We fit inspection robots to process plants, one customer site at a time. Our next customer wants gauges, hot spots and leaks checked on rounds that people now walk, so we need a tracked inspection robot with a raised sensor head.

1. Two robots a year. Aim for €45,000 each without the scanner, with all tooling and set-up included.
2. It climbs and descends open steel stairs of up to 45° with risers of up to 200 mm, and drives at 0.5 m/s on the level.
3. It passes through a gap 400 mm wide, turns on a landing 1.1 m square and goes under pipes at 1.25 m.
4. Mass no more than 80 kg, so that four people can lift it.
5. The head carries 2 kg of sensors, which we choose for each site. Its main camera sits at least 0.9 m above a level floor, looks all round, and tilts from 50° down to 80° up.
6. It carries the customer's 3D scanner: 150 mm square base, four M5 threads on a 110 mm square, 2.8 kg, 12 V, 30 W.
7. It runs for 2 hours at an average of 400 W, from 24 V.
8. There is a stop button on the robot and a stop by radio. Without power it stays put on a stair, and it can still be towed away.
9. It survives slipping off one stair onto one corner.
10. It works outdoors in dry weather, on gritty walkways, outside explosion zones.
11. Our fitters can exchange any track or drive on site with hand tools.

---

## What the stairs and the landing ask

At 45° with 200 mm risers, the stair edges lie 200 × √2 = 283 mm apart. A flat track run longer than 566 mm always rests on two of them. The landing allows a diagonal of 1.1 m.

My sum of weights is 57.4 kg for the hull, 10.1 for the wheels, 22.4 for the flippers and 1.9 for the head and its turret: 91.8 kg. That is over the target, so I size for 92 kg, or 903 N. With 2 kg of sensors aboard, the hull and flippers must lose 14 kg between them, plus the weight of the cover that the deck still needs, and which of their pieces can be lighter and still survive a fall has to be worked out. A robot is lifted only once a scale shows 80 kg or less, if need be with its flippers off.

| Layout | 200 mm riser | 1.1 m landing |
|---|---|---|
| Two tracks, 920 mm long | Fails: a wheel of 132 mm radius meets the edge above its axle | Fits |
| Two fixed tracks with noses rising 200 mm at 45° | Climbs, but with its weight 200 mm up it needs a flat run of 2 × (283 + 200) = 966 mm so as not to tip back | Fails: 966 + 2 × 200 = 1,366 mm long |
| Two tracks and four swinging tracked flippers | Climbs | Fits with flippers upright |

I take the third. The pivots are 656 mm apart and each flipper is 395 mm long from pivot to tip axis. With the rear flippers flat, the lowest edge in contact is at least 719 − 283 = 436 mm behind the middle. The deck is only 286 mm above the floor, with the battery and drives below it. Even with all else counted at deck height, the head and its sensors, 3.9 kg at 1,104 mm, raise the centre of weight only to 320 mm, so the robot doesn't tip back. On the way down the front flippers lie flat instead.

## Three tracks from one motor

Separate motors in the flippers would need cables through turning joints, and more width. Instead each corner has two nested shafts. A 60 mm tube turns the main and flipper pulleys, and a 25 mm shaft inside it swings the flipper. Both pulleys have 56 teeth, so all tracks of a side run at one speed. No cable enters a flipper.

The tracks are bought double-sided 14M timing belts, 34 mm wide. Moulded tracks would grip better, but two robots a year can't repay a mould within the price aim.

Acetal rails back the belts between the wheels, where stair edges press. A wheel on an eccentric axle tensions each main belt. At the flipper's tip, set screws push out a sliding axle.

## Torque at each axis

| Axis | Needed | Available |
|---|---|---|
| Track, per side | 451 N × (sin 45° + 0.28 × cos 45°) × 0.125 m = 51 Nm | 1.1 Nm × 80 × 0.8 = 70 Nm |
| Flipper | On two diagonal tips: 451 N × 0.395 m = 178 Nm, and up to 182 Nm with 2 kg of sensors added | 0.55 Nm × 900 × 0.44 = 218 Nm, limited to 180 |
| Tilt | 3 kg × 9.81 × 0.072 m = 2.1 Nm | 5 Nm |
| Pan, on a 45° stair | 2.1 Nm × sin 45° = 1.5 Nm | 5 Nm |

The 0.28 is the friction of the belts' nylon facing on acetal. The 3 kg is 2 kg of sensors and 1 kg of head.

The track motor has a 40:1 gearhead and a 2:1 spur pair. 3,500 / 80 = 43.8 rpm gives 0.57 m/s. Each motor is 119 mm long and lies across a hull 160 mm wide inside, so two can't face each other. The left track is driven at the rear and the right one at the front.

A wheel carries about 451 N from the ground and 70 / 0.125 = 560 N of track pull, plus belt tension. The flipper's track overhangs the two tube bearings, which sit 21 mm apart, so the outer one takes up to 1,011 × 76.5 / 21 = 3.7 kN before belt tension. Bearings of 60 mm bore carry that at 44 rpm: a 6912 is rated for about 14 kN at rest. The belt tension has still to be added.

## A flipper drive that survives a fall

A strain-wave reducer would be smaller, but four of that torque would press hard on the price. I use a 20:1 gearhead and a bought worm set of 45:1. The worm lies along the hull, so the left and right motors fit side by side.

A fall onto one flipper could break the teeth, so the bronze worm wheel is gripped between two greased 10° cones by a disc spring of 8.6 kN. It slips at 2 × µ × 8,600 N × 0.045 m / sin 10°: 267 Nm at a friction of 0.06 and 446 Nm at 0.10. The angle sensor sits on the flipper's side of the clutch, so a slip loses no position.

The shaft's weakest section is a 21 mm neck. It sees 16 × 180,000 / (π × 21³) = 99 MPa at rated torque and 245 MPa at the highest slip torque. That calls for an alloy steel, 42CrMo4.

## Height without a lift

A telescopic mast would add a drive and moving cables. A fixed one puts the lens 1,028 mm above a level floor, and the head's highest corner, at the worst tilt, at 1,104 mm. Both limits are met, so the mast is a 35 mm T-slot profile braced by six wire stays.

Pan and tilt are two bought joint actuators. Their leads rise through a slip ring and the hollow pan actuator. The head has a flat floor plate that can be redrilled for each site's sensors. The scanner stands on the deck ahead of the mast.

## Pieces for two robots a year

A welded hull would pull the wheel bores out of line and need a large machine afterwards. I bolt flat plates together, and mill both bores of a side in one plate.

| Pieces | Material | Process and what it asks |
|---|---|---|
| Side, tail and flipper plates | Aluminium 6061-T6, 4 to 8 mm | Laser blanks; pockets milled from one side to save mass |
| Belly pan, computer cover, mast legs | Aluminium 5052-H32 | Laser and bend; inside radius equal to thickness |
| Pulleys, track tubes, clutch cones | Aluminium 7075-T6 | Turned, belt grooves milled, pulleys and cones hard anodised |
| Flipper shafts, track gears | 42CrMo4 | Turned, hobbed, hardened at the seal or the teeth; a neck beside each spline for the hob |
| Belt rails | Acetal | Milled, tapped from both sides |
| Side panels | Phenolic laminate, 3 mm | Routed |
| Head shell, radio box | PA12 | Laser-sintered, 2.5 mm walls |

Belts, worm sets, motors, actuators, bearings, seals, controllers, battery and sensors are bought. Lip seals at each corner keep out grit.

## Power and stopping

400 W for 2 hours is 800 Wh; a 24 V, 40 Ah pack holds 960 Wh. It lies low between two bulkheads.

The button and the radio receiver work a two-channel safety relay. A stop cuts the controllers' torque, opens two contactors and closes spring brakes on all six motors. A key switch releases the brakes for towing; with a dead battery this takes 24 V from outside, through a rescue socket. A hexagon key through the nose or tail then winds a flipper by hand.

Cables pass through the deck in slit rubber plates. Each drive motor has one cable to a controller on the wall nearest its socket.

## Assembly and repair

1. Build both sides with their wheels and track motors, and join them with the battery bay.
2. Slide each flipper gearbox in through the open nose or tail. It finds its place on its own shaft and is then screwed to the side plate.
3. Fit the end plates, main belts, side panels and flippers.
4. Add the deck with its mast, then the stays, the battery and the belly pan.

Behind its hub cap a flipper comes off whole: one M6 screw, then six M5 screws reached through the hub. A gearbox comes out the way it went in, after the belly pan, end plate, flipper and shaft. At the tail both flippers must come off, because they cover the end plate's lower screws.

## Check against the brief

| Need | Verdict |
|---|---|
| 1. €45,000 | Not costed, and quotes have to be added up before release; bought belts and worm sets, and laser-cut plates without tooling, serve it |
| 2. Stairs, 0.5 m/s | Track torque met, 51 of 70 Nm; speed met, 0.57 m/s; 45° asks for a friction of 1, more than rubber on steel gives, so the belts' teeth must hook the edges: grip to be tested |
| 3. Gap, landing, pipes | Met by size: 349 mm over the screw heads, 984 mm diagonal, 1,104 mm high; turning to be tested |
| 4. 80 kg | Missed: about 92 kg, and up to 94 kg with 2 kg of sensors |
| 5. Head | Met: 2.1 of 5 Nm, lens at 1,028 mm, 360° of pan, 60° down to 90° up |
| 6. Scanner | Met: four M5 screws on 110 mm, supply from a 200 W, 12 V converter |
| 7. Two hours | 800 of 960 Wh; to be tested |
| 8. Stop, hold, tow | Provided; each track brake must hold 451 N × sin 45° × 0.125 m / 80 = 0.5 Nm, which its maker has to confirm; to be tested on a stair |
| 9. Fall | Not shown: clutch provided, but the blow on the wheel bearings and the worm wheel's teeth at 446 Nm have to be worked out, then tested |
| 10. Dry weather, grit | Missed: seals provided, but steel grit can reach the deck's live electrics until they have a cover; to be tested |
| 11. Repair | Tracks and flipper gearboxes come off with hand tools; exchange of a track motor to be tested |

Weak spots, each with its remedy or what it still needs:

- On two diagonal tips the flipper has only 2 Nm in hand, and with 2 kg of sensors it can fall 2 Nm short, so the robot mustn't be raised that way. A new clutch may slip near 190 Nm until it is bedded. So the controller halts and brakes all four flippers when one reaches 180 Nm, and we run in each clutch on a bench until it slips between 267 and 446 Nm.
- The main tracks are 207 mm apart between centres on a 656 mm base, so they scrub hard in a turn. At a friction of 1 a side slips at 451 N × 0.125 m = 56 Nm if its wheels carry the weight, and at 451 N × 1.28 × 0.125 m = 72 Nm if its rails do. It has 70 Nm steadily and 100 Nm at peak, but teeth that catch in a grating can ask more, so the turn must be tested on one.
- Clearance is 25 mm under the belly screws. Please ask your customer whether anything on the walkways stands higher.
- Front and rear flippers share a plane and can meet, so the controller narrows the range of one while the other points inward.
- The electrics on the deck lie open, so rain is out. A dropped spanner or steel grit could also short the battery there, so the live studs and boards need an insulating cover. Its shape round the mast, the stays and the cables has to be worked out, and their cooling under it has to be tested.
- Taking the battery out means undoing 14 pan screws and four bearer screws, so it charges in place through a socket in the tail.

The model that follows still has the heavy pieces and the open deck. I can't release it for building until the lighter pieces and the cover are drawn and the fall and the price are worked out. The halt and the clutches must be proven before a robot goes to your customer.

design.py (build123d, millimetres) builds the pieces and their assembly, and ends with product, the parts list, where each made piece names the folder of its shop programs. Its other words: bodies: what moves as one, the first standing still; joins: how the copies of a body hold; joints: a tree, each at 0 in the pose drawn; couples: gears, screws, belts and cables; cables: drawn only; order: each copy with the way it comes from, and how far; show: about six seconds of the product at work; yearly: how many are made in a year; spec: the ratings, loads, sizes and flows of such a product; drives: what moves each axis; tools: tool points with their payload. Part 1 of 5:

FILE: design.py
"""Tracked inspection robot: two main tracks, four tracked flippers, a laser scanner and a pan-tilt head on a stayed mast."""
import math
from collections import defaultdict

from build123d import *


# Hull sizes run from the hull's centre: x astern, y to the right, height above the pivots.
# Corner sizes run along a pivot: z is the distance from the hull's middle plane.

# ---- Tracks (HTD 14M)
BELT_PITCH, BELT_WIDTH = 14, 34
CORD_DEPTH, TOOTH_R, TOOTH_RISE = 1.4, 4.4, 1.6
GROOVE_R, GROOVE_LIP = 4.7, 1.2
ROOT_TEETH, TIP_TEETH, TENSIONER_TEETH = 56, 30, 28  # main and flipper pulleys turn as one and have the same teeth, so all tracks of a side run alike
ROOT_R, TIP_R, TENSIONER_R = (teeth * BELT_PITCH / math.tau for teeth in (ROOT_TEETH, TIP_TEETH, TENSIONER_TEETH))
TREAD = CORD_DEPTH + TOOTH_RISE + TOOTH_R
WHEELBASE, ARM = 656, 395  # belts of 156 and 100 teeth are stretched by 0.8 and 0.5, with their tensioners at mid travel
AXLE_X = WHEELBASE / 2
TAPER = math.degrees(math.asin((ROOT_R - TIP_R) / ARM))
TENSIONER_Y = 19.5  # it leads the upper run down behind the skirt, with four ribs in mesh
MAIN_WHEELS = [(-AXLE_X, 0, ROOT_R), (0, TENSIONER_Y, -TENSIONER_R), (AXLE_X, 0, ROOT_R)]
FLIPPER_WHEELS = [(0, 0, ROOT_R), (ARM, 0, TIP_R)]

PITCH, FRONT_DROP, PAN, TILT = 28.2, 63.6, 68, 38
REAR_DROP = PITCH + TAPER

# ---- Layers across the robot
WALL_Z, WALL, BAY, SKIRT, FLIPPER_GAP, PLATE = 80, 6, 36, 3, 2, 4
BAY_Z = WALL_Z + WALL
SKIRT_Z = BAY_Z + BAY
INNER_Z = SKIRT_Z + SKIRT + FLIPPER_GAP
ARM_Z = INNER_Z + PLATE
OUTER_Z = ARM_Z + BAY
BELT_PLAY = (BAY - BELT_WIDTH) / 2
PULLEY_Z = SKIRT_Z - BELT_PLAY

# ---- Hull
SIDE_R, SIDE_LIP, NOSE, TAIL, HULL_TOP, FLOOR = 122, 3, -448, 420, 145, -103  # the plates guide the belt by its inner teeth, and stay 4.8 behind a step's edge that is seated in the tread
SIDE_POCKET = 4
END_PLATE, END_FOOT, NOSE_SCREWS, TAIL_SCREWS, END_EDGE_Y = 8, -42, (77, 128), (35, 128), 45
BULKHEAD_X, BULKHEAD, BULKHEAD_TOP, BULKHEAD_SCREWS = 155, 8, 38, (-55, 20)
BRIDGE_W, BRIDGE, BRIDGE_END_XS, BRIDGE_CASE_X, BRIDGE_PAN_Y, PAN_SCREW_Y = 60, 10, (-14, 0, 14), 20, 60, 68
# Each gearbox slides in through the open nose or tail, finds its place on its own flipper shaft, and is screwed to that side plate alone, through the pulley's windows
BRIDGE_FLOAT_D = 6.2
PAN_T, PAN_BEND, PAN_KNEE, PAN_LIP, PAN_HALF, PAN_SEAL = 2, 2, 55, 17, 78.5, (2, 3)  # the side plates squeeze the seals to 1.5
RIM, RIM_OUT, RIM_IN, RIM_BARS = 6, 88, 68, (-160, -30, 66, 249)
RIM_SCREWS = [(x, s * (WALL_Z + WALL / 2)) for x in (-390, -200, -35, 90, 240, 350) for s in (-1, 1)]
DECK_T, DECK_NOSE, DECK_TAIL, DECK_HALF = 3, -447, 421, 105
DECK_Z = HULL_TOP + RIM
DECK_TOP = DECK_Z + DECK_T
DECK_SCREWS = [(x, s * 78) for x in (-435, -335, -162, -10, 66, 370) for s in (-1, 1)]
RAIL_W, RAIL_RAMP, RAIL_PLAY, RAIL_GAP = 10, 2, 0.2, 2  # the gap lies between a rail and the next rail or wheel
RAIL_Y = ROOT_R - TREAD - RAIL_PLAY - RAIL_W / 2
RAIL_NOSE = 52  # from a pulley's axis
MAIN_RAIL, MAIN_RAIL_SCREWS = 190, (-86, -35, 0, 35, 86)  # three rails back the lower run, as acetal grows more with heat than the hull
END_RAIL_SPAN, END_RAIL_SCREWS = (RAIL_NOSE, AXLE_X - MAIN_RAIL / 2 - RAIL_GAP), (78, 126, 174, 222)  # from the pulley's axis
SKIRT_HALF, SKIRT_TOP, SKIRT_EAR = 198, 116, (222, 60)  # the ear's reach, and the height at which it begins
SKIRT_TOE = (258, -106, -50)  # its reach and the heights of its end and its root
SKIRT_SPACERS = [(s * x, y) for x, y in ((18, -69), (66, -80), (118, -69), (166, -80)) for s in (-1, 1)] + [(0, -87)]
SKIRT_SPACERS += [(s * x, y) for x, y in ((180, 26), (110, 108)) for s in (-1, 1)]
SKIRT_SCREWS = SKIRT_SPACERS + [(x, -RAIL_Y) for x in (*MAIN_RAIL_SCREWS, *(s * (AXLE_X - along) for along in END_RAIL_SCREWS for s in (-1, 1)))]
CONTROLLER_XS, CONTROLLER_Y, CONTROLLER_SCREWS = (-106, 0, 106), 77, [(-40, -31), (40, 31)]
BATTERY, BATTERY_FEET, BATTERY_LEAD_IN = (296, 150, 123), 4, 5
BEARER_W, BEARER_H, BEARER_Y, BEARER_SCREW_X = 15, 12, 50, 130  # the bearers carry the pack, and are skids behind the belly pan
BATTERY_SCREWS = [(a * BEARER_SCREW_X, b * BEARER_Y) for a in (-1, 1) for b in (-1, 1)]
BATTERY_Z = FLOOR + BEARER_H + BATTERY_FEET
DOCK_X, DOCK_PLATE, DOCK_PLATE_W, DOCK_PLATE_YS = 12, 4, 60, (-12, 12)
DOCK_NOSE, DOCK_HOOD, DOCK_SCREWS = (36, 22, 20), (44, 30, 30), [(0, -21), (0, 21)]  # the pack plugs itself in as it is lifted
NOSE_CAMERA, CHARGE_SOCKET, PORT_HOLE_D, END_SKIN = (-18, 87), (0, 121), 16.2, 3
NOSE_BAR_X, NOSE_EDGE_X, NOSE_ROWS = 11, 63, (19, 100)
NOSE_COVER_SCREWS = [(x, y) for x in (NOSE_BAR_X, NOSE_EDGE_X) for y in NOSE_ROWS] + [(-NOSE_EDGE_X, NOSE_ROWS[1]), (-NOSE_EDGE_X, -8), (0, -22)]
NOSE_WINDOW, NOSE_BAR, NOSE_LUG = (-28, 137), 10, 14  # behind the nose cover
KEY_HOLE_D = 10  # in line with each worm, for a hexagon key

# ---- Corner: housing, track tube and flipper shaft, as (radius, z, chamfer)
# On the radius: the play of a small and of a large pilot, and a milled bore's chamfer
FIT, WIDE_FIT, LEAD_IN = 0.02, 0.07, 0.4
BEARINGS = {6912: (60, 85, 13), 6905: (25, 42, 9), 6005: (25, 47, 12), 6808: (40, 52, 7), 7203: (17, 40, 12), 6812: (60, 78, 10), 6802: (15, 24, 5), 10008: (100, 116, 8)}
# Only the ring that turns against the load is pressed: k5 journal with H7 seat, or, for these, N7 seat with h6 journal
OUTER_PRESSED, JOURNAL_FIT, SEAT_FIT = (6905, 6005, 6812), 0.006, 0.01
JOURNAL = {number: bore / 2 + (-JOURNAL_FIT if number in OUTER_PRESSED else JOURNAL_FIT) for number, (bore, _, _) in BEARINGS.items()}
SEAT = {number: outside / 2 + (-SEAT_FIT if number in OUTER_PRESSED else SEAT_FIT) for number, (_, outside, _) in BEARINGS.items()}
HOUSING_Z, SPIGOT_D, HOUSING_PCD, HOUSING_SCALLOP = 66, 110, 130, (103, 45)
HOUSING = [(SEAT[6912], 0, 0.5), (48, 0, 0.5), (48, 13), (SPIGOT_D / 2 - WIDE_FIT, 13, 1), (SPIGOT_D / 2 - WIDE_FIT, 20), (73, 20, 0.5), (73, 30, 0.5), (48, 30),
           (48, 44, 0.5), (SEAT[6912], 44, 1), (SEAT[6912], 21), (39.5, 21), (39.5, 13.1), (SEAT[6912], 13.1)]  # the outer seat also takes a 65 x 85 seal
TUBE_BEARINGS, TUBE_SEAL, ROOT_BEARING_Z = (66, 87), 101, 123
BEARING_SPACER = [(30.1, 0), (33, 0, 0.3), (33, 8, 0.3), (30.1, 8)]
TUBE_Z, PILOT_D, TUBE_FLANGE_D, PULLEY_PCD, GEAR_PCD = 64, 65, 104, 84, 51
TUBE_FLANGE = (PULLEY_Z - TUBE_Z, ARM_Z + BELT_PLAY - TUBE_Z)
SHAFT_BEARINGS, SHAFT_SEAL, MAGNET_SINK = {6905: 64, 6005: 111}, 124, 1
# The shaft is located by its outer bearing alone, and is drawn outboard by the thread in its end, with that bearing, its seal and their carrier
CARRIER_Z, CARRIER_R, CARRIER_FLANGE, CARRIER_SCREWS = SHAFT_BEARINGS[6005], 26, (21, 26), (58, 4)  # the flange is the flipper pulley's pilot
CARRIER_RING, CARRIER_GROOVE = (50, 1), (25.2, 16, 17.4)  # an O-ring; its groove's radius, from, to
CARRIER = [(SEAT[6005], 0, 0.4), (CARRIER_R - FIT, 0, 0.5), (CARRIER_R - FIT, CARRIER_FLANGE[0]), (PILOT_D / 2 - FIT, CARRIER_FLANGE[0]), (PILOT_D / 2 - FIT, CARRIER_FLANGE[1], 0.5),
           (SEAT[6005], CARRIER_FLANGE[1], 0.5), (SEAT[6005], 13), (20.5, 13), (20.5, 12), (SEAT[6005], 12)]  # the outer seat takes a 30 x 47 seal
TUBE_SHOULDER = CARRIER_Z - TUBE_Z - 0.1
TUBE = [(SEAT[6905], 0, 0.5), (JOURNAL[6912], 0, 0.5), (JOURNAL[6912], 36), (PILOT_D / 2 - FIT, 36, 0.5), (PILOT_D / 2 - FIT, TUBE_FLANGE[0]),
        (TUBE_FLANGE_D / 2, TUBE_FLANGE[0], 0.5), (TUBE_FLANGE_D / 2, ROOT_BEARING_Z - TUBE_Z), (JOURNAL[10008], ROOT_BEARING_Z - TUBE_Z), (JOURNAL[10008], TUBE_FLANGE[1], 0.5),
        (CARRIER_R, TUBE_FLANGE[1], 0.8), (CARRIER_R, TUBE_SHOULDER), (19.5, TUBE_SHOULDER), (19.5, 9), (SEAT[6905], 9)]
TUBE_CBORE, DOWEL, DOWEL_ANGLE = 7, (5, 12), 30  # two dowels carry the track gear's torque
CIRCLIP_R, CIRCLIP_T, CIRCLIP_SLOT = 11.95, 1.2, 1.3  # DIN 471 25
SHAFT_Z, SHAFT_LENGTH, SEAL_LAND = 9, 154, (15, 114, 123)  # radius, from, to
SHAFT_JOURNAL, SHAFT_GROOVE = SHAFT_BEARINGS[6905] - SHAFT_Z, (CIRCLIP_R, CARRIER_Z - SHAFT_Z - CIRCLIP_SLOT, CARRIER_Z - SHAFT_Z)
SPLINE_M, SPLINE_PLAY, SPLINE_NECKS = 0.8, 0.04, (9.5, 13)  # involute splines carry the flipper's torque; the hob runs out in a neck beside each
WHEEL_SPLINE, HUB_SPLINE = (29, 0, 39), (35, 138.5, SHAFT_LENGTH)  # teeth, from, to
WHEEL_TIP, HUB_TIP = (SPLINE_M * (teeth / 2 + 1) for teeth, _, _ in (WHEEL_SPLINE, HUB_SPLINE))
WHEEL_NECK, HUB_NECK = (10.5, WHEEL_SPLINE[2], WHEEL_SPLINE[2] + SPLINE_NECKS[0]), (12.9, HUB_SPLINE[1] - SPLINE_NECKS[1], HUB_SPLINE[1])  # radius, from, to
SHAFT = [(0, 0), (WHEEL_TIP, 0, 0.5), (WHEEL_TIP, WHEEL_NECK[2]), (12.5 - FIT, WHEEL_NECK[2] + 0.5), (12.5 - FIT, SHAFT_JOURNAL - 1), (JOURNAL[6905], SHAFT_JOURNAL),
         (JOURNAL[6905], SEAL_LAND[1]), (*SEAL_LAND[:2], 0.5), SEAL_LAND[::2], (18, SEAL_LAND[2], 0.3), (18, HUB_NECK[1], 0.3), (HUB_TIP, HUB_NECK[1]), (HUB_TIP, SHAFT_LENGTH, 0.5),
         (0, SHAFT_LENGTH)]
PULLEY_WEB, PULLEY_RIM, PULLEY_HUB_R, SPOKE = 9, 2.5, 53, 12
PULLEY_LIP_R, PULLEY_LIP_H = 50.2, 0.9  # a lip on the flipper pulley keeps the root bearing's inner ring at the tube's shoulder
PULLEY_LIP = [(PULLEY_LIP_R, 0), (PULLEY_LIP_R, -PULLEY_LIP_H), (TUBE_FLANGE_D / 2, -PULLEY_LIP_H), (TUBE_FLANGE_D / 2, 0)]
PULLEY_FLANGE, PULLEY_FLANGE_T, PULLEY_FLANGE_PCD = (98, SIDE_R), 2.5, 210  # it guides the main belt outboard, as the side plate does inboard
FLANGE_NOTCH = 10  # at each window, for the gearbox's screws

# ---- Main track's tensioner
# The axle turns on a blind sleeve nut that is pressed into the side plate, and a bolt clamps its foot there. Half a turn takes up 7 of belt; it is set before the skirt goes on
ECCENTRIC, TENSIONER_PIVOT, TENSIONER_BOLT, TENSIONER_THREAD = 3.5, 12, 30, 16
TENSIONER_Z, TENSIONER_BEARINGS, TENSIONER_HUB = BAY_Z + BELT_PLAY, (1.5, 12.5), 21.5
TENSIONER_INSIDE, TENSIONER_WINDOWS = 52, (25, 51, 5, 6)  # inner and outer radius, spoke, corner
TENSIONER_RIB = (TENSIONER_BEARINGS[0] + BEARINGS[6905][2], TENSIONER_BEARINGS[1])
TENSIONER = [(TENSIONER_INSIDE, 0, 0.5), (TENSIONER_R - CORD_DEPTH, 0), (TENSIONER_R - CORD_DEPTH, BELT_WIDTH), (TENSIONER_INSIDE, BELT_WIDTH, 0.5), (TENSIONER_INSIDE, TENSIONER_HUB),
             (SEAT[6905], TENSIONER_HUB, 0.4), (SEAT[6905], TENSIONER_RIB[1]), (19, TENSIONER_RIB[1]), (19, TENSIONER_RIB[0]), (SEAT[6905], TENSIONER_RIB[0]),
             (SEAT[6905], TENSIONER_BEARINGS[0], 0.4), (TENSIONER_INSIDE, TENSIONER_BEARINGS[0])]
TENSIONER_AXLE_L, TENSIONER_FOOT, TENSIONER_HEX = 30, (22, 2), (22, 4.5)  # the foot's radius and thickness; the flats and height of the hexagon that turns it
TENSIONER_SHOULDER, TENSIONER_GROOVE = BELT_PLAY + TENSIONER_BEARINGS[0], (CIRCLIP_R, BELT_PLAY + TENSIONER_HUB, BELT_PLAY + TENSIONER_HUB + CIRCLIP_SLOT)
TENSIONER_AXLE = [(0, 0), (TENSIONER_FOOT[0], 0, 0.3), (*TENSIONER_FOOT, 0.3), (14.5, TENSIONER_FOOT[1]), (14.5, TENSIONER_SHOULDER), (JOURNAL[6905], TENSIONER_SHOULDER),
                  (JOURNAL[6905], TENSIONER_AXLE_L, 0.5), (0, TENSIONER_AXLE_L)]
NUT_FLANGE, NUT_L = (11, -2.5), WALL + 14  # the flange's radius and back
TENSIONER_NUT = [(0, NUT_FLANGE[1]), (*NUT_FLANGE, 1), (NUT_FLANGE[0], 0), (TENSIONER_PIVOT / 2 + FIT, 0), (TENSIONER_PIVOT / 2 + FIT, WALL - 1), (TENSIONER_PIVOT / 2 - FIT, WALL - 0.5),
                 (TENSIONER_PIVOT / 2 - FIT, NUT_L, 0.5), (0, NUT_L)]

# ---- Track drive
GEAR_M, GEAR_TEETH, PINION_TEETH, BACKLASH, PINION_ANGLE = 2, 80, 40, 0.1, 200
GEAR_DISTANCE = GEAR_M * (GEAR_TEETH + PINION_TEETH) / 2
GEAR_Z, GEAR_WIDTH, GEAR_HOLES = 55, 12, (108, 10, 25)  # the rim stands outboard of the flipper motor, which slides past it; holes: circle, count, size
GEAR_R, GEAR_RIM_R, GEAR_WEB_Z, GEAR_FACE, GEAR_BOSS_Z = GEAR_M * (GEAR_TEETH + 2) / 2, 72, 4, TUBE_Z - GEAR_Z, TUBE_BEARINGS[0] - GEAR_Z - 0.1
GEAR_BOSS = [(PILOT_D / 2, GEAR_BOSS_Z), (30.04, GEAR_BOSS_Z, 0.3), (30.04, GEAR_FACE), (19, GEAR_FACE)]
GEAR_RIM = [(19, GEAR_WEB_Z, 0.5), (GEAR_RIM_R, GEAR_WEB_Z, 1), (GEAR_RIM_R, 0, 0.5), (GEAR_R, 0), (GEAR_R, GEAR_WIDTH), (GEAR_RIM_R, GEAR_WIDTH, 0.5)]
GEAR = [*GEAR_RIM, (GEAR_RIM_R, GEAR_FACE), (PILOT_D / 2, GEAR_FACE), *GEAR_BOSS]
END_RING = [(19, GEAR_WEB_Z, 0.5), (PILOT_D / 2, GEAR_WEB_Z, 0.5), *GEAR_BOSS]
PINION_Z, PINION_WIDTH, PINION_HOLES = GEAR_Z - 0.5, 13, (50, 6, 30, 13)
PINION_BORE, PINION_HUB, PINION_KEYWAY, PINION_KEY_L = 10, (16, -8.5, 17.5), (6, 12.8), 25  # the hub's radius, from, to; keyway to DIN 6885
PINION_R = GEAR_M * (PINION_TEETH + 2) / 2
PINION = [(PINION_BORE, PINION_HUB[1], 0.5), (*PINION_HUB[:2], 0.5), (PINION_HUB[0], 0), (PINION_R, 0), (PINION_R, PINION_WIDTH), (PINION_HUB[0], PINION_WIDTH),
          (*PINION_HUB[::2], 0.5), (PINION_BORE, PINION_HUB[2], 0.5)]
PINION_WASHER, LOCK_WASHER = (5.3, 26, 2), (5.4, 9, 1.8)
BRACKET_Z, BRACKET_PLATE, BRACKET_R, BRACKET_ROOM, BRACKET_CUT = 42, 8, 56, 45, 86
TRACK_MOTOR_PILOT, TRACK_MOTOR_PCD = 40, 52

# ---- Flipper gearbox
WORM_M, WORM_D, WHEEL_TEETH, WORM_BACKLASH = 2.5, 28, 45, 0.15
WORM_LEAD = math.pi * WORM_M
WORM_Y, WORM_Z = (WORM_D + WORM_M * WHEEL_TEETH) / 2, 28.5
WORM_TIP, WORM_ROOT, WORM_HALF = WORM_D / 2 + WORM_M, WORM_D / 2 - 1.25 * WORM_M, 24
WORM_FLAT = WORM_LEAD / 2 + WORM_BACKLASH - 2.5 * WORM_M * math.tan(math.radians(20))
WORM_SEAT, WORM_TAIL, WORM_END, WORM_STUB_R = 52, 64, 81, 6 - FIT
WORM_KEY_AT, WORM_KEY_FLOOR, WORM_KEY, WORM_HEX = 72.5, 3.5, (4, 4, 16), (6, 10)  # the hexagon socket in its tail winds the flipper by hand
WORM_JOURNAL, WHEEL_JOURNAL = JOURNAL[7203], JOURNAL[6808]
WORM_SIDE = [(WORM_TIP, WORM_HALF, 2), (10.7, WORM_HALF), (10.7, WORM_SEAT, 0.3), (WORM_JOURNAL, WORM_SEAT), (WORM_JOURNAL, WORM_TAIL, 0.5)]
WORM = [(0, -WORM_TAIL), *[(r, -z, *chamfer) for r, z, *chamfer in WORM_SIDE[::-1]], *WORM_SIDE, (WORM_STUB_R, WORM_TAIL), (WORM_STUB_R, WORM_END, 0.5), (0, WORM_END)]
WHEEL_R, WHEEL_HALF, WHEEL_THROAT = 60, 10, WORM_D / 2 - WORM_M
# Slip clutch: a disc spring, held by a ring in the hub's groove, draws two greased cones into the wheel with 8.6 kN; nothing is set by hand.
# With a friction of 0.06 to 0.10 it slips at 265 to 445 Nm once it is bedded, and the encoder stays on the flipper's side of it
CONE_R, CONE_ANGLE, CONE_GAP, CLUTCH_PCD, CLUTCH_DOWEL_SEAT, HUB_HOLE_D = 44, 10, 1, 66, 5.5, 12
CONE_GRIP = 0.03  # on the radius: with their hard anodising, the cones are larger than the rim's bore by as much as the spring stretches it
CONE_NARROW, CONE_WIDE = (CONE_R + CONE_GRIP + z * math.tan(math.radians(CONE_ANGLE)) for z in (CONE_GAP, WHEEL_HALF))
RIM_MOUTH = CONE_WIDE - CONE_GRIP
DISC_SPRING, DISC_SET, DISC_RECESS = (41, 80, 3), 3.8, 80.6  # DIN 2093 B 80, 5.3 high when free
CLUTCH_RING, CLUTCH_RING_GAP, CLUTCH_GROOVE = (37.5, 44.3, 1.7), 3, (18.75, -12.5, -10.65)  # the groove's radius, from, to: DIN 471 40. The ring is also the bearing's shoulder
DISC_FLOOR = CLUTCH_GROOVE[1] + CLUTCH_RING[2] + DISC_SET
WHEEL_SHOULDER, WHEEL_BORE = 21.7, SPLINE_M * (WHEEL_SPLINE[0] / 2 - 1)
WHEEL_HUB = [(WHEEL_BORE, -19.5), (WHEEL_JOURNAL, -19.5, 0.5), (WHEEL_JOURNAL, CONE_GAP), (CONE_NARROW, CONE_GAP), (CONE_WIDE, WHEEL_HALF), (WHEEL_SHOULDER, WHEEL_HALF),
             (WHEEL_SHOULDER, 12.5), (WHEEL_JOURNAL, 12.5), (WHEEL_JOURNAL, 19.5, 0.5), (WHEEL_BORE, 19.5)]
CONE_BORE = BEARINGS[6808][0] / 2 + 2 * FIT
CLUTCH_CONE = [(CONE_BORE, -CONE_GAP, 0.3), (CONE_NARROW, -CONE_GAP), (CONE_WIDE, -WHEEL_HALF), (DISC_RECESS / 2, -WHEEL_HALF, 0.5), (DISC_RECESS / 2, DISC_FLOOR), (CONE_BORE, DISC_FLOOR, 0.3)]
WHEEL_BEARINGS = (9, 41)
CASE_Z, CASE_DEPTH, CASE_R, CASE_HALF, CASE_TOP, CASE_ROOM, CASE_FLOOR = 6, 45, 66, 67, 103, 61, 35
CASE_FOOT, CASE_POCKETS = FLOOR + BRIDGE, (33, 55, 6)
COVER_Z, COVER_SLOT, COVER_SCREWS = 1, (20, 4, -46), [(s * x, y) for x, y in ((61, 32), (50, -50)) for s in (-1, 1)]  # the slot's width, depth and lower end
END_SIZE, END_SCREW_AT = (44, 64), [(a * 15, b * 27) for a in (-1, 1) for b in (-1, 1)]
CAP_T, CAP_HOLE, ADAPTER_T, END_SPIGOT, GEARHEAD_PILOT, PILOT_DEPTH, GEARHEAD_PCD = 6, 16, 32, 2.7, 32, 3.5, 40
WORM_SHIM = (28, 39.9, 0.3)  # DIN 988; its thickness is picked to take up the play of the worm's bearings
COUPLING_AT, COUPLING_KEYWAY = 65, (4, 7.8)
COUPLING = [(6, 0, 0.5), (12, 0, 0.5), (12, 30, 0.5), (6, 30, 0.5)]
FLIPPER_MOTOR_L, BOARD_T = 185, 1.6
ENCODER, ENCODER_Y, ENCODER_SCREW_YS = (162, 18), 44, (-31, 31, 97)  # the board stands up past the bridge, so that its socket lies free under the deck
ENCODER_SCREWS, ENCODER_CHIP, ENCODER_SOCKET = [(y - ENCODER_Y, 0) for y in ENCODER_SCREW_YS], (-ENCODER_Y, 0), (77.5, 0)
ENCODER_WASHER = (2.7, 6, CASE_Z - COVER_Z - COVER_SLOT[1])

# ---- Flipper: x runs from the pivot to the tip
# The plates' edges run parallel to the belt; the guides stay 3.8 behind a step's edge that is seated in the tread, and the rest 5.8
PLATE_ROOT_R, GUIDE_SPAN, GUIDE_RISE, PLATE_POCKET = 121, (62, 325), 2, 2.5
PLATE_TIP_R, RUN = PLATE_ROOT_R - ROOT_R + TIP_R, ARM * math.cos(math.radians(TAPER))
HUB_PCD, CAP_D, TIP_PCD, TIP_HOLE, SMALL_HOLES, SMALL_HOLE_D = 128, 92, 86, 53, [(306, -16), (306, 16)], 4
VENTS, VENT_XS, SLANT_SLOT = (30, 4), (159, 167, 175), ((84, 29), (134, 46))  # length and width; the ends of the outer plate's two slots
ROOT_RING_D, ROOT_RING_PCD = 124, 136  # the inner plate rides on a bearing on the track tube, so the flipper is borne on both sides of its belt
ROOT_RING = [(SEAT[10008], 0, 0.5), (73, 0, 0.5), (73, INNER_Z - ROOT_BEARING_Z), (ROOT_RING_D / 2 - WIDE_FIT, INNER_Z - ROOT_BEARING_Z),
             (ROOT_RING_D / 2 - WIDE_FIT, ARM_Z - ROOT_BEARING_Z, 0.5), (SEAT[10008], ARM_Z - ROOT_BEARING_Z, 0.3)]
FLIPPER_SPACERS = [(304, 0)] + [(x, s * y) for x, y in ((202, 33), (243, 33), (297, 30)) for s in (-1, 1)]
RAIL_SPAN, RAIL_SCREWS, STRUT_FOOT, STRUT_HEAD = (RAIL_NOSE, 350), (90, 129, 168, 208, 247, 267), (319, 39), 332
HUB_Z, HUB_R, HUB_FLANGE, HUB_SCALLOP, HUB_BORE = 134.5, 73, (23.5, 32.5), (78, 23), SPLINE_M * (HUB_SPLINE[0] / 2 - 1)
HUB_KEY_HOLE = 6.5  # a key reaches the pulley's screws through the hub, and the flipper comes off whole
HUB = [(HUB_BORE, 0), (22.5, 0, 0.5), (22.5, HUB_FLANGE[0]), (HUB_R, HUB_FLANGE[0]), (HUB_R, HUB_FLANGE[1]), (CAP_D / 2, HUB_FLANGE[1], 0.3), (CAP_D / 2, 31), (22, 31), (22, 29),
       (HUB_BORE, 29)]
WASHER_Z, WASHER_T = 163.5, 5.5
HUB_WASHER = [(3.3, 0), (21, 0, 0.5), (21, WASHER_T, 0.5), (6.72, WASHER_T), (3.3, WASHER_T - 3.42)]
CAP_Z, CAP_RING, CAP_R = 165.5, (88, 2), CAP_D / 2 - 0.05  # an O-ring holds the cap in the outer plate
CAP_LEAD_IN = (0.5, 60)  # width and included angle of the cone that eases that O-ring into the plate
CAP_GROOVES = {"O-ring groove": (44.35, 2.15, 4.85), "groove for a lever": (44.95, 5.5, 6.5)}  # radius, from, to
HUB_CAP = [(0, 4.2), (41, 4.2), (41, 0, 0.3), (CAP_R, 0, 0.5), (CAP_R, 7.2, 0.3), (39.5, 7.2), (38, 5.8), (0, 5.8)]
# Each half of the tip axle slides in a pocket of its plate. A set screw, turned from the bore, jacks it along against the belt, and a ring clamps its flange
TIP_TRAVEL, TIP_BORE, TIP_NECK, TIP_FLANGE_R, TIP_POCKET, TIP_PROUD = 2, 25, 32, 37, 2, 0.2  # it goes so far each way, which is 4 of belt
CLAMP_RING_D, CLAMP_RING_T, CLAMP_RING_PLAY, JACK_L, JACK_KEY_D = 96, 6, 0.3, 10, 3.3
JACK_Z, TIP_BEARINGS = TIP_PROUD + CLAMP_RING_T / 2, (7, 19)
TIP_AXLE = [(TIP_BORE, -TIP_POCKET, 0.5), (TIP_FLANGE_R, -TIP_POCKET, 0.3), (TIP_FLANGE_R, TIP_PROUD), (TIP_NECK, TIP_PROUD), (TIP_NECK, TIP_BEARINGS[0]), (JOURNAL[6812], TIP_BEARINGS[0]),
            (JOURNAL[6812], BAY / 2 - 0.2, 0.5), (TIP_BORE, BAY / 2 - 0.2, 0.3)]
IDLER = [(52, 0, 0.5), (TIP_R - CORD_DEPTH, 0), (TIP_R - CORD_DEPTH, BELT_WIDTH), (52, BELT_WIDTH, 0.5), (52, 28), (SEAT[6812], 28, 0.5),
         (SEAT[6812], 18), (37, 18), (37, 16), (SEAT[6812], 16), (SEAT[6812], 6, 0.5), (52, 6)]
IDLER_WINDOWS = (42, 55.6, 5)
SPACER_D, SPACER_THREAD = 10, 11

# ---- Deck
SCANNER_X, SCANNER_SCREWS = -244, [(a * 55, b * 55) for a in (-1, 1) for b in (-1, 1)]
SCANNER_PLUGS = ((-36, 54), (30, 60))
CLAMP_AT, CLAMP_SCREWS, SCANNER_CABLE_XS, SCANNER_CABLE_D = (-414, 0), [(-19, 0), (19, 0)], (-420, -408), 7
POWER_X, POWER_BOARD, POWER_LIFT, STOP_LIFT = -88, (132, 170), 30, 45
POWER_CORNERS = [(a * 58, b * 77) for a in (-1, 1) for b in (-1, 1)]
STOP_X, STOP_BOARD, STOP_HOLES = -15, (84, 72), [(a * 36, b * 30) for a in (-1, 1) for b in (-1, 1)]
POWER_HOLES = POWER_CORNERS + [(STOP_X + x, y) for x, y in STOP_HOLES]
OUTLETS, INLET, STOP_RADIO = [(x, s * 70) for s in (-1, 1) for x in (-32, 4, 40)], (50, 0), (28, -14)
XT60_PINS, QS8_PINS = (7.2, 4.5), (18, 8.2)  # pitch and hole
POWER_SOCKETS = {"in": (59, -27), "12 V": (59, -50), "5 V": (59, 50), "stop": (59, 30), "pan and tilt": (-59, 52), "regulator": (-59, -52)}
STOP_SOCKETS = {"supply": (-36, 0), "watchdog": (-26, -30), "button": (-13, -30), "key": (0, -30), "left drives": (15, -30), "relay": (-6, -20), "coil 1": (18, 29), "coil 2": (-1, 29),
                "right drives": (-21, 30), "converter": (-36, 18), "rescue": (-36, -18)}
SWITCH_AT, FUSE_AT, CONTACTORS_AT, CONVERTERS_AT = (105, -55), (160, -55), ((103, 50), (153, 50)), ((198, -48), (198, 48))
STABILISER_AT = (-102, 38)  # the 24 V converter, under the power board
FOOT_SCREWS, CONVERTER_SCREWS = [(-13, 0), (13, 0)], [(0, -12), (0, 12)]
HATCHES = {"Scanner hatch trim": ((-410, -46), (40, 38)), "Mast hatch trim": ((18, 0), (56, 72)), "Rear hatch trim": ((226, 0), (24, 124))}  # centre and size
# Each hatch is shut by a rubber plate that grips its cables, as (x, y, diameter, lean toward -y)
HATCH_PORTS = {"Scanner hatch trim": {"scanner power": (SCANNER_CABLE_XS[1], -54, SCANNER_CABLE_D, 40), "scanner data": (SCANNER_CABLE_XS[0], -54, SCANNER_CABLE_D, 40)},
               "Mast hatch trim": {"plus": (34, -4, 8.5, 0), "minus": (18, -4, 8.5, 0), "watchdog down": (2, -15, 6, 0), "left drives": (32, -29, 4.5, 0), "right drives": (32, 29, 4.5, 0),
                                   **{f"drive {3 * k + n}": (10 * n, y, 5, 0) for k, y in enumerate((-29, 29)) for n in range(3)}},
               "Rear hatch trim": {"scanner power up": (231, -56, SCANNER_CABLE_D, 0), "scanner data up": (222, 8, SCANNER_CABLE_D, 0), "nose camera": (229, 21, 3.5, 0),
                                   "watchdog up": (225, -21, 6, 0), "left CAN": (228, -47, 4, 0), "right CAN": (228, 47, 4, 0)}}
DECK_WINDOW = 88  # under the scanner and the computer
POST, POST_H, POSTS = 15, 94, [(x, s * 90.5) for x in (229.5, 400.5) for s in (-1, 1)]
POST_SIDE_SCREWS = (14, 78)
COVER_T, COVER_BEND, COVER_SPAN, COVER_STEP, COVER_SKIRT = 2, 2, (222, 426), (408, 50), 4
COVER_TOP = DECK_TOP + POST_H + COVER_T
COMPUTER_X, COMPUTER, COMPUTER_SCREWS = 325, (140, 140, 50), [(a * 55, b * 50) for a in (-1, 1) for b in (-1, 1)]
RADIO_X, RADIO_BOX, PRINT_WALL = 277, (108, 140, 92), 2.5
RADIO_SCREWS = [(a * 47, b * 63) for a in (-1, 1) for b in (-1, 1)]
STOP_BUTTON, ROUTER_AT, IMU_AT, REAR_CAMERA_AT, COVER_HATCH = (10, -40), (292, 22), (296, -38), (404, -66), (245, 10)
COVER_HATCH_D, KEY_SWITCH_AT = 32, (-40, 36)  # the key switch is in the box's back wall
SAFETY_RELAY_AT, REGULATOR_AT = (374, -15), (374, 52)  # under the cover's top, which cools the regulator
STAY_FEET, STAY_Y, STAY_D, STAY_LOCKS = (-234, -139, 180), 98, 2, (0.3, 0.72)

# ---- Mast
MAST_X, MAST, MAST_BORE, MAST_THREAD = 18, 35, 6.8, (8, 20)
PEDESTAL_T, PEDESTAL_BEND, PEDESTAL_L, PEDESTAL_HALF, PEDESTAL_H, PEDESTAL_FOOT = 4, 4, 70, 46, 131, 72
PEDESTAL_SCREWS = [(a * 22, b * 62) for a in (-1, 1) for b in (-1, 1)]
FOOT_Z, FOOT_W, FOOT_T, FOOT_H, SOCKET_W = DECK_TOP + PEDESTAL_H, 70, 10, 42, 45
FOOT_BOLTS = [(a * 28.5, b * 28.5) for a in (-1, 1) for b in (-1, 1)]
MAST_TOP, MAST_PLATE, MAST_PLATE_SPAN, MAST_PLATE_HALF = 732, 8, (-115, 68), 45
MAST_L = MAST_TOP - FOOT_Z - FOOT_T
STAY_BAR, STAY_BAR_L, STAY_BAR_SCREWS, STAY_BAR_EYE, PLATE_EYES = 25, 150, [(0, -31), (0, 31)], 68, [(-11, -39), (-11, 39)]
STAY_BAR_X = MAST_X + (MAST + STAY_BAR) / 2
STRAPS = (416, 621)

# ---- Pan and tilt: two joint actuators. The pan one stands on its output, and its case turns with the yoke
PAN_X, BASE_Z = -42, MAST_TOP + MAST_PLATE
SLIP_RING_L, SLIP_RING_FLANGE, SLIP_RING_SCREWS, HOLLOW_D, YOKE_SLOT = 40, 2.5, (35, 3, 30), 10, 8  # under the mast plate; its leads rise through the pan actuator
ACTUATOR_R, ACTUATOR_L, OUTPUT_D, OUTPUT_PROUD, ACTUATOR_THREAD = 27.5, 54, 35, 2, 7
OUTPUT_SCREWS, BACK_SCREWS, ACTUATOR_SOCKET, TILT_SOCKET_ANGLE = (27, 6), (44, 4, 45), (34, 20), 220  # the socket's radius and height
YOKE_Z, YOKE_FLOOR, YOKE_TOE, CHEEK, TILT_H, EAR_Y = BASE_Z + ACTUATOR_L, 4, 22, 7, 33, 31
CHEEK_Y = EAR_Y - ACTUATOR_L - CHEEK
SPINDLE = [(2.5, 0), (JOURNAL[6802], 0, 0.4), (JOURNAL[6802], 5), (9, 5), (9, 6), (2.5, 6)]
PLUG_COVER, PLUG_COVER_GAP, PLUG_COVER_NECK = (52, 74, 33), 3, (28, 7, 11.5)  # width, reach, height; the neck's width, thickness and top
NECK_SCREWS, COVER_GROMMET = [(-9, 7.5), (9, 7.5)], (-14, -56)
TILT_T, TILT_BEND, TILT_SPAN, TILT_EAR, TILT_FLANGE, HEAD_Z, HEAD_X = 3, 3, (-26, 45), 19, 17.5, 32.5, -4.5
TILT_SCREWS = [(x, s * 15) for x in (-10, 30) for s in (-1, 1)]
HEAD, HEAD_BASE = (176, 112, 79), 4
HEAD_SCREWS = [(x, s * y) for x, y in ((-81, 32), (-65, 49), (0, 49), (65, 49), (81, 32)) for s in (-1, 1)]
LENS_Y, LENS_H, PORT_D = 12, 32, 36
CAMERA_AT, THERMAL_AT, SNIFFER_AT, HEAD_SWITCH_AT = (-43, LENS_Y), (52, -25), (-50, -32), (58, 4)
GLAND_X, GLAND_H, GROMMET_D = 60, 23, 14
UNIT_SCREWS = [(-12, 0), (12, 0)]
BEZEL = [(14, 0), (PORT_D / 2 - 0.1, 0, 0.3), (PORT_D / 2 - 0.1, 4), (20.5, 4), (20.5, 6, 0.5), (15.5, 6, 0.3), (15.5, 2), (14, 2)]

# ---- Threads: pitch, clearance hole, and the heads of cap, button and countersunk screws (diameter, height), socket
THREAD = {2: 0.4, 2.5: 0.45, 3: 0.5, 4: 0.7, 5: 0.8, 6: 1, 8: 1.25}
CLEAR = {2: 2.4, 2.5: 2.9, 3: 3.4, 4: 4.5, 5: 5.5, 6: 6.6, 8: 9}
CAP_HEAD = {2: 3.8, 2.5: 4.5, 3: 5.5, 4: 7, 5: 8.5, 6: 10, 8: 13}
BUTTON_HEAD = {2.5: (4.7, 1.4), 3: (5.7, 1.65), 4: (7.6, 2.2), 5: (9.5, 2.75), 6: (10.5, 3.3)}
SUNK_HEAD = 2.24
SOCKET = {2: 1.5, 2.5: 2, 3: 2.5, 4: 3, 5: 4, 6: 5, 8: 6}
TAPPING_PILOT, TAPPING_L = 2.3, 13

BOTTOM = (Align.CENTER, Align.CENTER, Align.MIN)
TOP = (Align.CENTER, Align.CENTER, Align.MAX)
FLIP = Rot(180, 0, 0)


# ======== Sketches and holes that several pieces use

def polar(radius, angle):
    return radius * math.cos(math.radians(angle)), radius * math.sin(math.radians(angle))


def circle_of(pcd, count, start=0, centre=(0, 0)):
    return [tuple(c + p for c, p in zip(centre, polar(pcd / 2, start + k * 360 / count))) for k in range(count)]


def shifted(points, x=0, y=0):
    return [(px + x, py + y) for px, py in points]


def facing(point, normal):
    """A place on a face, with z pointing out of it."""
    return Plane(origin=point, z_dir=normal).location


def chamfered(profile):
    """The corners of a turned profile, with its chamfers cut."""
    corners = []
    for k, (r, z, *size) in enumerate(profile):
        for other in (profile[k - 1], profile[(k + 1) % len(profile)]) if size else ():
            share = size[0] / math.dist((r, z), other[:2])
            corners.append((r + (other[0] - r) * share, z + (other[1] - z) * share))
        if not size:
            corners.append((r, z))
    return corners


def half_section(profile):
    return Face(Wire.make_polygon([(r, 0, z) for r, z in chamfered(profile)]))


def groove_section(floor, start, end):
    return half_section([(floor, start), (2 * floor, start), (2 * floor, end), (floor, end)])


class Drilled(BasePartObject):
    """A hole of this (radius, depth) profile, cut down from each active location."""

    def __init__(self, *steps):
        profile = [(0, 0), *((r, -depth) for r, depth in steps)]
        super().__init__(Solid.revolve(half_section(profile), 360, Axis.Z), mode=Mode.SUBTRACT)


def plain_hole(d, depth):
    Drilled((d / 2, 0), (d / 2, depth), (0, depth))


def seat(d, depth, *below):
    """A bore with a lead-in; below is the (diameter, depth) of a smaller bore under its shoulder."""
    steps = [(below[0] / 2, depth), (below[0] / 2, below[1])] if below else []
    Drilled((d / 2 + LEAD_IN, 0), (d / 2, LEAD_IN), (d / 2, depth), *steps, (0, below[1] if below else depth))


def blind_thread(size, depth):
    core, bottom = (size - THREAD[size]) / 2, depth + 2 * THREAD[size]
    Drilled((size / 2, 0), (size / 2, depth), (core, depth), (core, bottom), (0, bottom + 0.6 * core))


def dowel_hole(d, depth):
    Drilled((d / 2, 0), (d / 2, depth + 1), (0, depth + 2.5))


def countersunk(size, depth):
    head, shank = SUNK_HEAD * size / 2, CLEAR[size] / 2
    Drilled((head, 0), (shank, head - shank), (shank, depth), (0, depth))


def counterbored(size, bore, sink, depth):
    Drilled((bore / 2, 0), (bore / 2, sink), (CLEAR[size] / 2, sink), (CLEAR[size] / 2, depth), (0, depth))


def arcs_face(points):
    """A face bounded by arcs, each through three points; a middle point of None makes a straight line."""
    edges = []
    for k in range(0, len(points), 2):
        start, middle, end = points[k], points[k + 1], points[(k + 2) % len(points)]
        edges.append(Edge.make_three_point_arc(start, middle, end) if middle else Edge.make_line(start, end))
    return Face(Wire(edges))


def turned_by(point, angle):
    return polar(math.hypot(*point), math.degrees(math.atan2(point[1], point[0])) + angle)


def sectors(inner, outer, spans, corner, centre=(0, 0)):
    """Pockets round a centre, each between two angles."""
    with BuildSketch() as sketch:
        for start, end in spans:
            middle = (start + end) / 2
            add(arcs_face([polar(outer, start), polar(outer, middle), polar(outer, end), None, polar(inner, end), polar(inner, middle), polar(inner, start), None]))
        fillet(sketch.vertices(), corner)
    return Pos(*centre) * sketch.sketch


def spoke_windows(inner, outer, spoke, corner):
    """Six windows; a spoke lies on +x."""
    with BuildSketch() as sketch:
        Circle(outer)
        Circle(inner, mode=Mode.SUBTRACT)
        with PolarLocations(0, 3):
            Rectangle(3 * outer, spoke, mode=Mode.SUBTRACT)
        fillet(sketch.vertices(), corner)
    return sketch.sketch


def rounded(corners, radius):
    with BuildSketch() as sketch:
        Polygon(*corners, align=None)
        fillet(sketch.vertices(), radius)
    return sketch.sketch


def slot(start, end, width):
    with BuildSketch() as sketch:
        SlotCenterPoint((Vector(start) + Vector(end)) / 2, end, width)
    return sketch.sketch


def keyway(width, reach):
    with BuildSketch() as sketch:
        Rectangle(reach, width, align=(Align.MIN, Align.CENTER))
    return sketch.sketch


def pulley_outline(teeth):
    """HTD 14M grooves with rounded lips; the first lies on +x."""
    outer = teeth * BELT_PITCH / math.tau - CORD_DEPTH
    groove, lip = outer - TOOTH_RISE, outer - GROOVE_LIP
    angle = math.degrees(math.acos((groove ** 2 + lip ** 2 - (GROOVE_R + GROOVE_LIP) ** 2) / (2 * groove * lip)))
    centre, top = Vector(polar(lip, angle)), Vector(polar(outer, angle))
    mouth = centre + (Vector(groove, 0) - centre).normalized() * GROOVE_LIP
    crown = centre + (top + mouth - centre * 2).normalized() * GROOVE_LIP
    half = [(p.X, p.Y) for p in (mouth, crown, top)]
    one = [(x, -y) for x, y in half[::-1]] + [(groove - GROOVE_R, 0)] + half + [polar(outer, 180 / teeth)]
    return arcs_face([turned_by(p, k * 360 / teeth) for k in range(teeth) for p in one])


def gear_outline(module, teeth, backlash, addendum=1):
    """Involute teeth of 20 degrees; the first lies on +x."""
    pitch_r = module * teeth / 2
    base_r, tip_r, root_r = pitch_r * math.cos(math.radians(20)), pitch_r + addendum * module, pitch_r - 1.25 * module

    def half_angle(radius):
        involute = lambda r: math.tan(math.acos(min(base_r / r, 1))) - math.acos(min(base_r / r, 1))
        return math.degrees((math.pi * module / 2 - backlash) / (2 * pitch_r) + involute(pitch_r) - involute(radius))

    foot_r = root_r + 0.35 * module
    toe = min(half_angle(foot_r) + math.degrees(0.3 * module / root_r), 170 / teeth)
    flank = [(foot_r, half_angle(foot_r)), (pitch_r, half_angle(pitch_r)), (tip_r, half_angle(tip_r))]
    fillet_middle = (root_r + 0.1 * module, half_angle(foot_r) + 0.38 * (toe - half_angle(foot_r)))
    side = [(root_r, toe), fillet_middle, *flank]
    one = [(r, -a) for r, a in side] + [(tip_r, 0)] + side[::-1] + [(root_r, 180 / teeth)]
    return arcs_face([polar(r, a + k * 360 / teeth) for k in range(teeth) for r, a in one])


def spline_bore(teeth):
    """A hub's involute spline: the shaft's teeth with play on the flanks and over the tips, cut off at the bore."""
    with BuildSketch() as sketch:
        add(gear_outline(SPLINE_M, teeth, -SPLINE_PLAY, 1.15))
        Circle(SPLINE_M * (teeth / 2 - 1))
    return sketch.sketch

class Belt:
    """The cord of a belt that runs clockwise round wheels (x, y, pitch radius); a negative radius presses on its back. A tooth lies on the first wheel at this angle."""

    def __init__(self, wheels, angle):
        self.wheels, self.legs, self.length, runs = wheels, [], 0, []
        for (x0, y0, r0), (x1, y1, r1) in zip(wheels, wheels[1:] + wheels[:1]):
            gap = math.hypot(x1 - x0, y1 - y0)
            lean = math.asin((r0 - r1) / gap)
            runs.append((math.atan2(y1 - y0, x1 - x0) - lean + math.pi / 2, gap * math.cos(lean)))
        for (_, _, r), (enter, _), (leave, run) in zip(wheels, runs[-1:] + runs, runs):
            wrap = abs(r) * (math.copysign(1, r) * (enter - leave) % math.tau)
            self.legs.append((self.length, enter, wrap))
            self.length += wrap + run
        self.teeth = round(self.length / BELT_PITCH)
        self.pitch, self.first = self.length / self.teeth, (self.legs[0][1] - math.radians(angle)) % math.tau * wheels[0][2]

    def point(self, along, out):
        along %= self.length
        (start, enter, wrap), (x, y, r) = [pair for pair in zip(self.legs, self.wheels) if pair[0][0] <= along][-1]
        normal, straight = enter - min(along - start, wrap) / r, max(along - start - wrap, 0)
        return x + (r + out) * math.cos(normal) + straight * math.sin(normal), y + (r + out) * math.sin(normal) - straight * math.cos(normal)

    def groove(self, wheel):
        """The angle at which a groove of this wheel takes a tooth."""
        (start, enter, wrap), r = self.legs[wheel], self.wheels[wheel][2]
        along = wrap / 2 + math.remainder(self.first - start - wrap / 2, self.pitch)
        return math.degrees(enter - along / r) + 180 * (r < 0)

    def side(self, way):
        foot, points = math.sqrt(TOOTH_R ** 2 - TOOTH_RISE ** 2), []
        for along in (self.first + k * self.pitch for k in range(self.teeth)):
            land = [self.point(along + s, way * CORD_DEPTH) for s in (foot, self.pitch / 2, self.pitch - foot)]
            flat = math.dist(land[1], [(a + b) / 2 for a, b in zip(land[0], land[2])]) < 1e-3
            points += [self.point(along - foot, way * CORD_DEPTH), self.point(along, way * TREAD), land[0], None if flat else land[1]]
        return arcs_face(points).outer_wire()


def bent_section(line, thickness, radius):
    """The section of a bent sheet along its middle line."""
    with BuildSketch() as sketch:
        with BuildLine():
            FilletPolyline(*line, radius=radius + thickness / 2)
            offset(amount=thickness / 2, side=Side.BOTH, kind=Kind.INTERSECTION)
        make_face()
        for end, inside in ((line[0], line[1]), (line[-1], line[-2])):
            with Locations(Pos(*end) * Rot(0, 0, math.degrees(math.atan2(end[1] - inside[1], end[0] - inside[0])))):
                Rectangle(thickness, 2 * thickness, align=(Align.MIN, Align.CENTER), mode=Mode.SUBTRACT)
    return sketch.sketch


# ======== Hull

PINION_AT = polar(GEAR_DISTANCE, PINION_ANGLE)
BRACKET_SCREWS = [polar((BRACKET_R + BRACKET_ROOM) / 2, a) for a in (-80, 0, 80)]
BRIDGE_YS = (CASE_TOP + BRIDGE / 2, FLOOR + BRIDGE / 2)
BRIDGE_ENDS = [(x, y) for x in BRIDGE_END_XS for y in BRIDGE_YS]
BULKHEAD_HOLES = [(s * BULKHEAD_X, y) for s in (-1, 1) for y in BULKHEAD_SCREWS]
TENSIONER_AT = (ECCENTRIC, TENSIONER_Y)


def end_screws(hand):
    """The countersunk M5 screws that hold the end plates between the side plates."""
    return [(hand * (NOSE + END_PLATE / 2), y) for y in NOSE_SCREWS] + [(hand * (TAIL - END_PLATE / 2), y) for y in TAIL_SCREWS]


def side_plate(hand):
    """x runs astern on the left plate (hand 1) and ahead on the right one (hand -1); the track motor sits at +x."""
    with BuildPart() as plate:
        with BuildSketch():
            SlotCenterToCenter(WHEELBASE, 2 * SIDE_R)
            with Locations((hand * (NOSE + TAIL) / 2, 0)):
                Rectangle(TAIL - NOSE + 2 * SIDE_LIP, HULL_TOP, align=(Align.CENTER, Align.MIN))
            with Locations((hand * (NOSE - SIDE_LIP), 0)):
                Rectangle(2 * END_PLATE, -END_FOOT, align=(Align.MIN if hand > 0 else Align.MAX, Align.MAX))
        extrude(amount=WALL)
        with Locations((-AXLE_X, 0, WALL), (AXLE_X, 0, WALL)):
            seat(SPIGOT_D, WALL)
        with BuildSketch(Plane.XY.offset(WALL)):
            with Locations((-88, -9), (88, -9)):
                RectangleRounded(108, 90, 8)
            with Locations((0, -35)):
                RectangleRounded(52, 38, 8)
            with Locations(*[(x, CONTROLLER_Y) for x in CONTROLLER_XS]):
                RectangleRounded(80, 48, 8)
            with Locations((-80, -95), (80, -95)):
                RectangleRounded(140, 14, 6.5)
            for s in (-1, 1):
                add(rounded([(s * x, y) for x, y in ((155, 38), (204, 38), (248, 109), (155, 109))][::s], 8))
            spans = [(-72, 10), (34, 72), (108, 176), (184, 252)]
            add(sectors(80, 115, spans, 8, (AXLE_X, 0)))
            add(sectors(80, 115, [(180 - b, 180 - a) for a, b in spans], 8, (-AXLE_X, 0)))
        extrude(amount=-SIDE_POCKET, mode=Mode.SUBTRACT)
        with Locations((0, 0, WALL)):
            with Locations(TENSIONER_AT):
                plain_hole(TENSIONER_PIVOT, WALL)
            with Locations(*end_screws(hand), *BULKHEAD_HOLES, *shifted([turned_by(p, PINION_ANGLE) for p in BRACKET_SCREWS], AXLE_X + PINION_AT[0], PINION_AT[1])):
                countersunk(5, WALL)
            with Locations(*circle_of(HOUSING_PCD, 6, 0, (AXLE_X, 0)), *circle_of(HOUSING_PCD, 6, 0, (-AXLE_X, 0))):
                plain_hole(CLEAR[6], WALL)
            with Locations(*shifted(BRIDGE_ENDS, -AXLE_X), *shifted(BRIDGE_ENDS, AXLE_X)):
                plain_hole(BRIDGE_FLOAT_D, WALL)
            with Locations(*[p for x in CONTROLLER_XS for p in shifted(CONTROLLER_SCREWS, x, CONTROLLER_Y)]):
                plain_hole(3, WALL)
        with Locations(*[Pos(x, y, 0) * FLIP for x, y in SKIRT_SCREWS]):
            countersunk(3, WALL)
        with Locations(*[facing((hand * x, HULL_TOP, WALL / 2), (0, 1, 0)) for x, y in RIM_SCREWS if y > 0]):
            blind_thread(3, 9)
    return plate.part


def make_left_side_plate():
    return side_plate(1)


def make_right_side_plate():
    return side_plate(-1)


KEY_HOLES = [(s * WORM_Z, WORM_Y) for s in (-1, 1)]


def end_plate(screws):
    """Seen from inside the hull, with its tapped edges."""
    with BuildPart() as plate:
        with BuildSketch():
            with Locations((0, END_FOOT)):
                Rectangle(2 * WALL_Z, HULL_TOP - END_FOOT, align=(Align.CENTER, Align.MIN))
        extrude(amount=END_PLATE)
        with Locations(*[facing((s * WALL_Z, y, END_PLATE / 2), (s, 0, 0)) for s in (-1, 1) for y in screws]):
            blind_thread(5, 11.5)
        with Locations(*[facing((s * END_EDGE_Y, END_FOOT, END_PLATE / 2), (0, -1, 0)) for s in (-1, 1)]):
            blind_thread(4, 9.5)
    return plate.part


def make_nose_plate():
    """A frame, which the nose cover shuts."""
    with BuildSketch() as windows:
        with Locations((0, sum(NOSE_WINDOW) / 2)):
            RectangleRounded(2 * NOSE_EDGE_X, NOSE_WINDOW[1] - NOSE_WINDOW[0], 8)
        with Locations((NOSE_BAR_X, 0)):
            Rectangle(NOSE_BAR, 2 * HULL_TOP, mode=Mode.SUBTRACT)
        with Locations(*NOSE_COVER_SCREWS):
            Circle(NOSE_LUG / 2, mode=Mode.SUBTRACT)
        add(slot(NOSE_COVER_SCREWS[-1], (NOSE_BAR_X, NOSE_COVER_SCREWS[-1][1]), NOSE_LUG), mode=Mode.SUBTRACT)
    with BuildPart() as plate:
        add(end_plate(NOSE_SCREWS))
        extrude(windows.sketch, amount=END_PLATE, mode=Mode.SUBTRACT)
        with Locations(*[(x, y, END_PLATE) for x, y in NOSE_COVER_SCREWS]):
            plain_hole(4, END_PLATE)
    return plate.part


def make_nose_cover():
    """Between the side plates' lips, with the camera and the plugs of the front worms."""
    with BuildPart() as cover:
        with BuildSketch():
            with Locations((0, (HULL_TOP + END_FOOT) / 2)):
                RectangleRounded(2 * WALL_Z - 1, HULL_TOP - END_FOOT - 1, 1)
        extrude(amount=END_SKIN)
        with Locations((0, 0, END_SKIN)):
            with Locations(NOSE_CAMERA):
                plain_hole(PORT_HOLE_D, END_SKIN)
            with Locations(*KEY_HOLES):
                plain_hole(KEY_HOLE_D, END_SKIN)
            with Locations(*NOSE_COVER_SCREWS):
                plain_hole(CLEAR[4], END_SKIN)
    return cover.part


def make_tail_plate():
    with BuildPart() as plate:
        add(end_plate(TAIL_SCREWS))
        with BuildSketch(Plane.XY.offset(END_PLATE)):
            with Locations((0, 8)):
                RectangleRounded(126, 66, 8)
            with Locations((0, 92)):
                RectangleRounded(126, 90, 8)
        extrude(amount=END_SKIN - END_PLATE, mode=Mode.SUBTRACT)
        with Locations((*CHARGE_SOCKET, END_PLATE)):
            plain_hole(PORT_HOLE_D, END_PLATE)
        with Locations(*[(x, y, END_PLATE) for x, y in KEY_HOLES]):
            plain_hole(KEY_HOLE_D, END_PLATE)
    return plate.part


def make_bulkhead():
    """The battery's bearers lie in the notches below, and the dock plate on top."""
    height = BULKHEAD_TOP - FLOOR
    with BuildPart() as plate:
        with BuildSketch():
            with Locations((0, FLOOR + height / 2)):
                Rectangle(2 * WALL_Z, height)
            with Locations((0, FLOOR + (height + BEARER_H) / 2)), GridLocations(68, 0, 2, 1):
                RectangleRounded(56, height - BEARER_H - 32, 10, mode=Mode.SUBTRACT)
            with Locations((-BEARER_Y, FLOOR), (BEARER_Y, FLOOR)):
                Rectangle(BEARER_W + 1, 2 * BEARER_H, mode=Mode.SUBTRACT)
        extrude(amount=BULKHEAD)
        with Locations(*[facing((s * WALL_Z, y, BULKHEAD / 2), (s, 0, 0)) for s in (-1, 1) for y in BULKHEAD_SCREWS]):
            blind_thread(5, 11.5)
        below = [(x, FLOOR) for x in (-PAN_SCREW_Y, 0, PAN_SCREW_Y)] + [(s * BEARER_Y, FLOOR + BEARER_H) for s in (-1, 1)]
        with Locations(*[facing((x, y, BULKHEAD / 2), (0, -1, 0)) for x, y in below], *[facing((x, BULKHEAD_TOP, BULKHEAD / 2), (0, 1, 0)) for x in DOCK_PLATE_YS]):
            blind_thread(4, 9.5)
    return plate.part


def make_battery_bearer():
    with BuildPart() as bar:
        Box(2 * (BULKHEAD_X + BULKHEAD), BEARER_W, BEARER_H, align=BOTTOM)
        for size, x in ((4, BULKHEAD_X), (5, BEARER_SCREW_X)):
            with Locations(*[Pos(s * x, 0, 0) * FLIP for s in (-1, 1)]):
                countersunk(size, BEARER_H)
    return bar.part


DOCK_PLATE_SCREWS = [(s * BULKHEAD_X, y) for s in (-1, 1) for y in DOCK_PLATE_YS]


def make_dock_plate():
    with BuildPart() as plate:
        with BuildSketch():
            RectangleRounded(2 * (BULKHEAD_X + BULKHEAD), DOCK_PLATE_W, 3)
            with Locations((DOCK_X, 0)):
                RectangleRounded(DOCK_NOSE[0] + 1, DOCK_NOSE[1] + 1, 4, mode=Mode.SUBTRACT)
            with Locations((-82, 0), (94, 0)):
                RectangleRounded(96, 32, 8, mode=Mode.SUBTRACT)
        extrude(amount=DOCK_PLATE)
        with Locations((0, 0, DOCK_PLATE)):
            with Locations(*DOCK_PLATE_SCREWS):
                plain_hole(CLEAR[4], DOCK_PLATE)
            with Locations(*shifted(DOCK_SCREWS, DOCK_X)):
                plain_hole(4, DOCK_PLATE)
    return plate.part


BRIDGE_HALF, BRIDGE_MIDDLE = (WALL_Z - CASE_Z) / 2, (WALL_Z + CASE_Z) / 2
BRIDGE_SCREWS = [(s * BRIDGE_CASE_X, WORM_Z - BRIDGE_MIDDLE) for s in (-1, 1)]
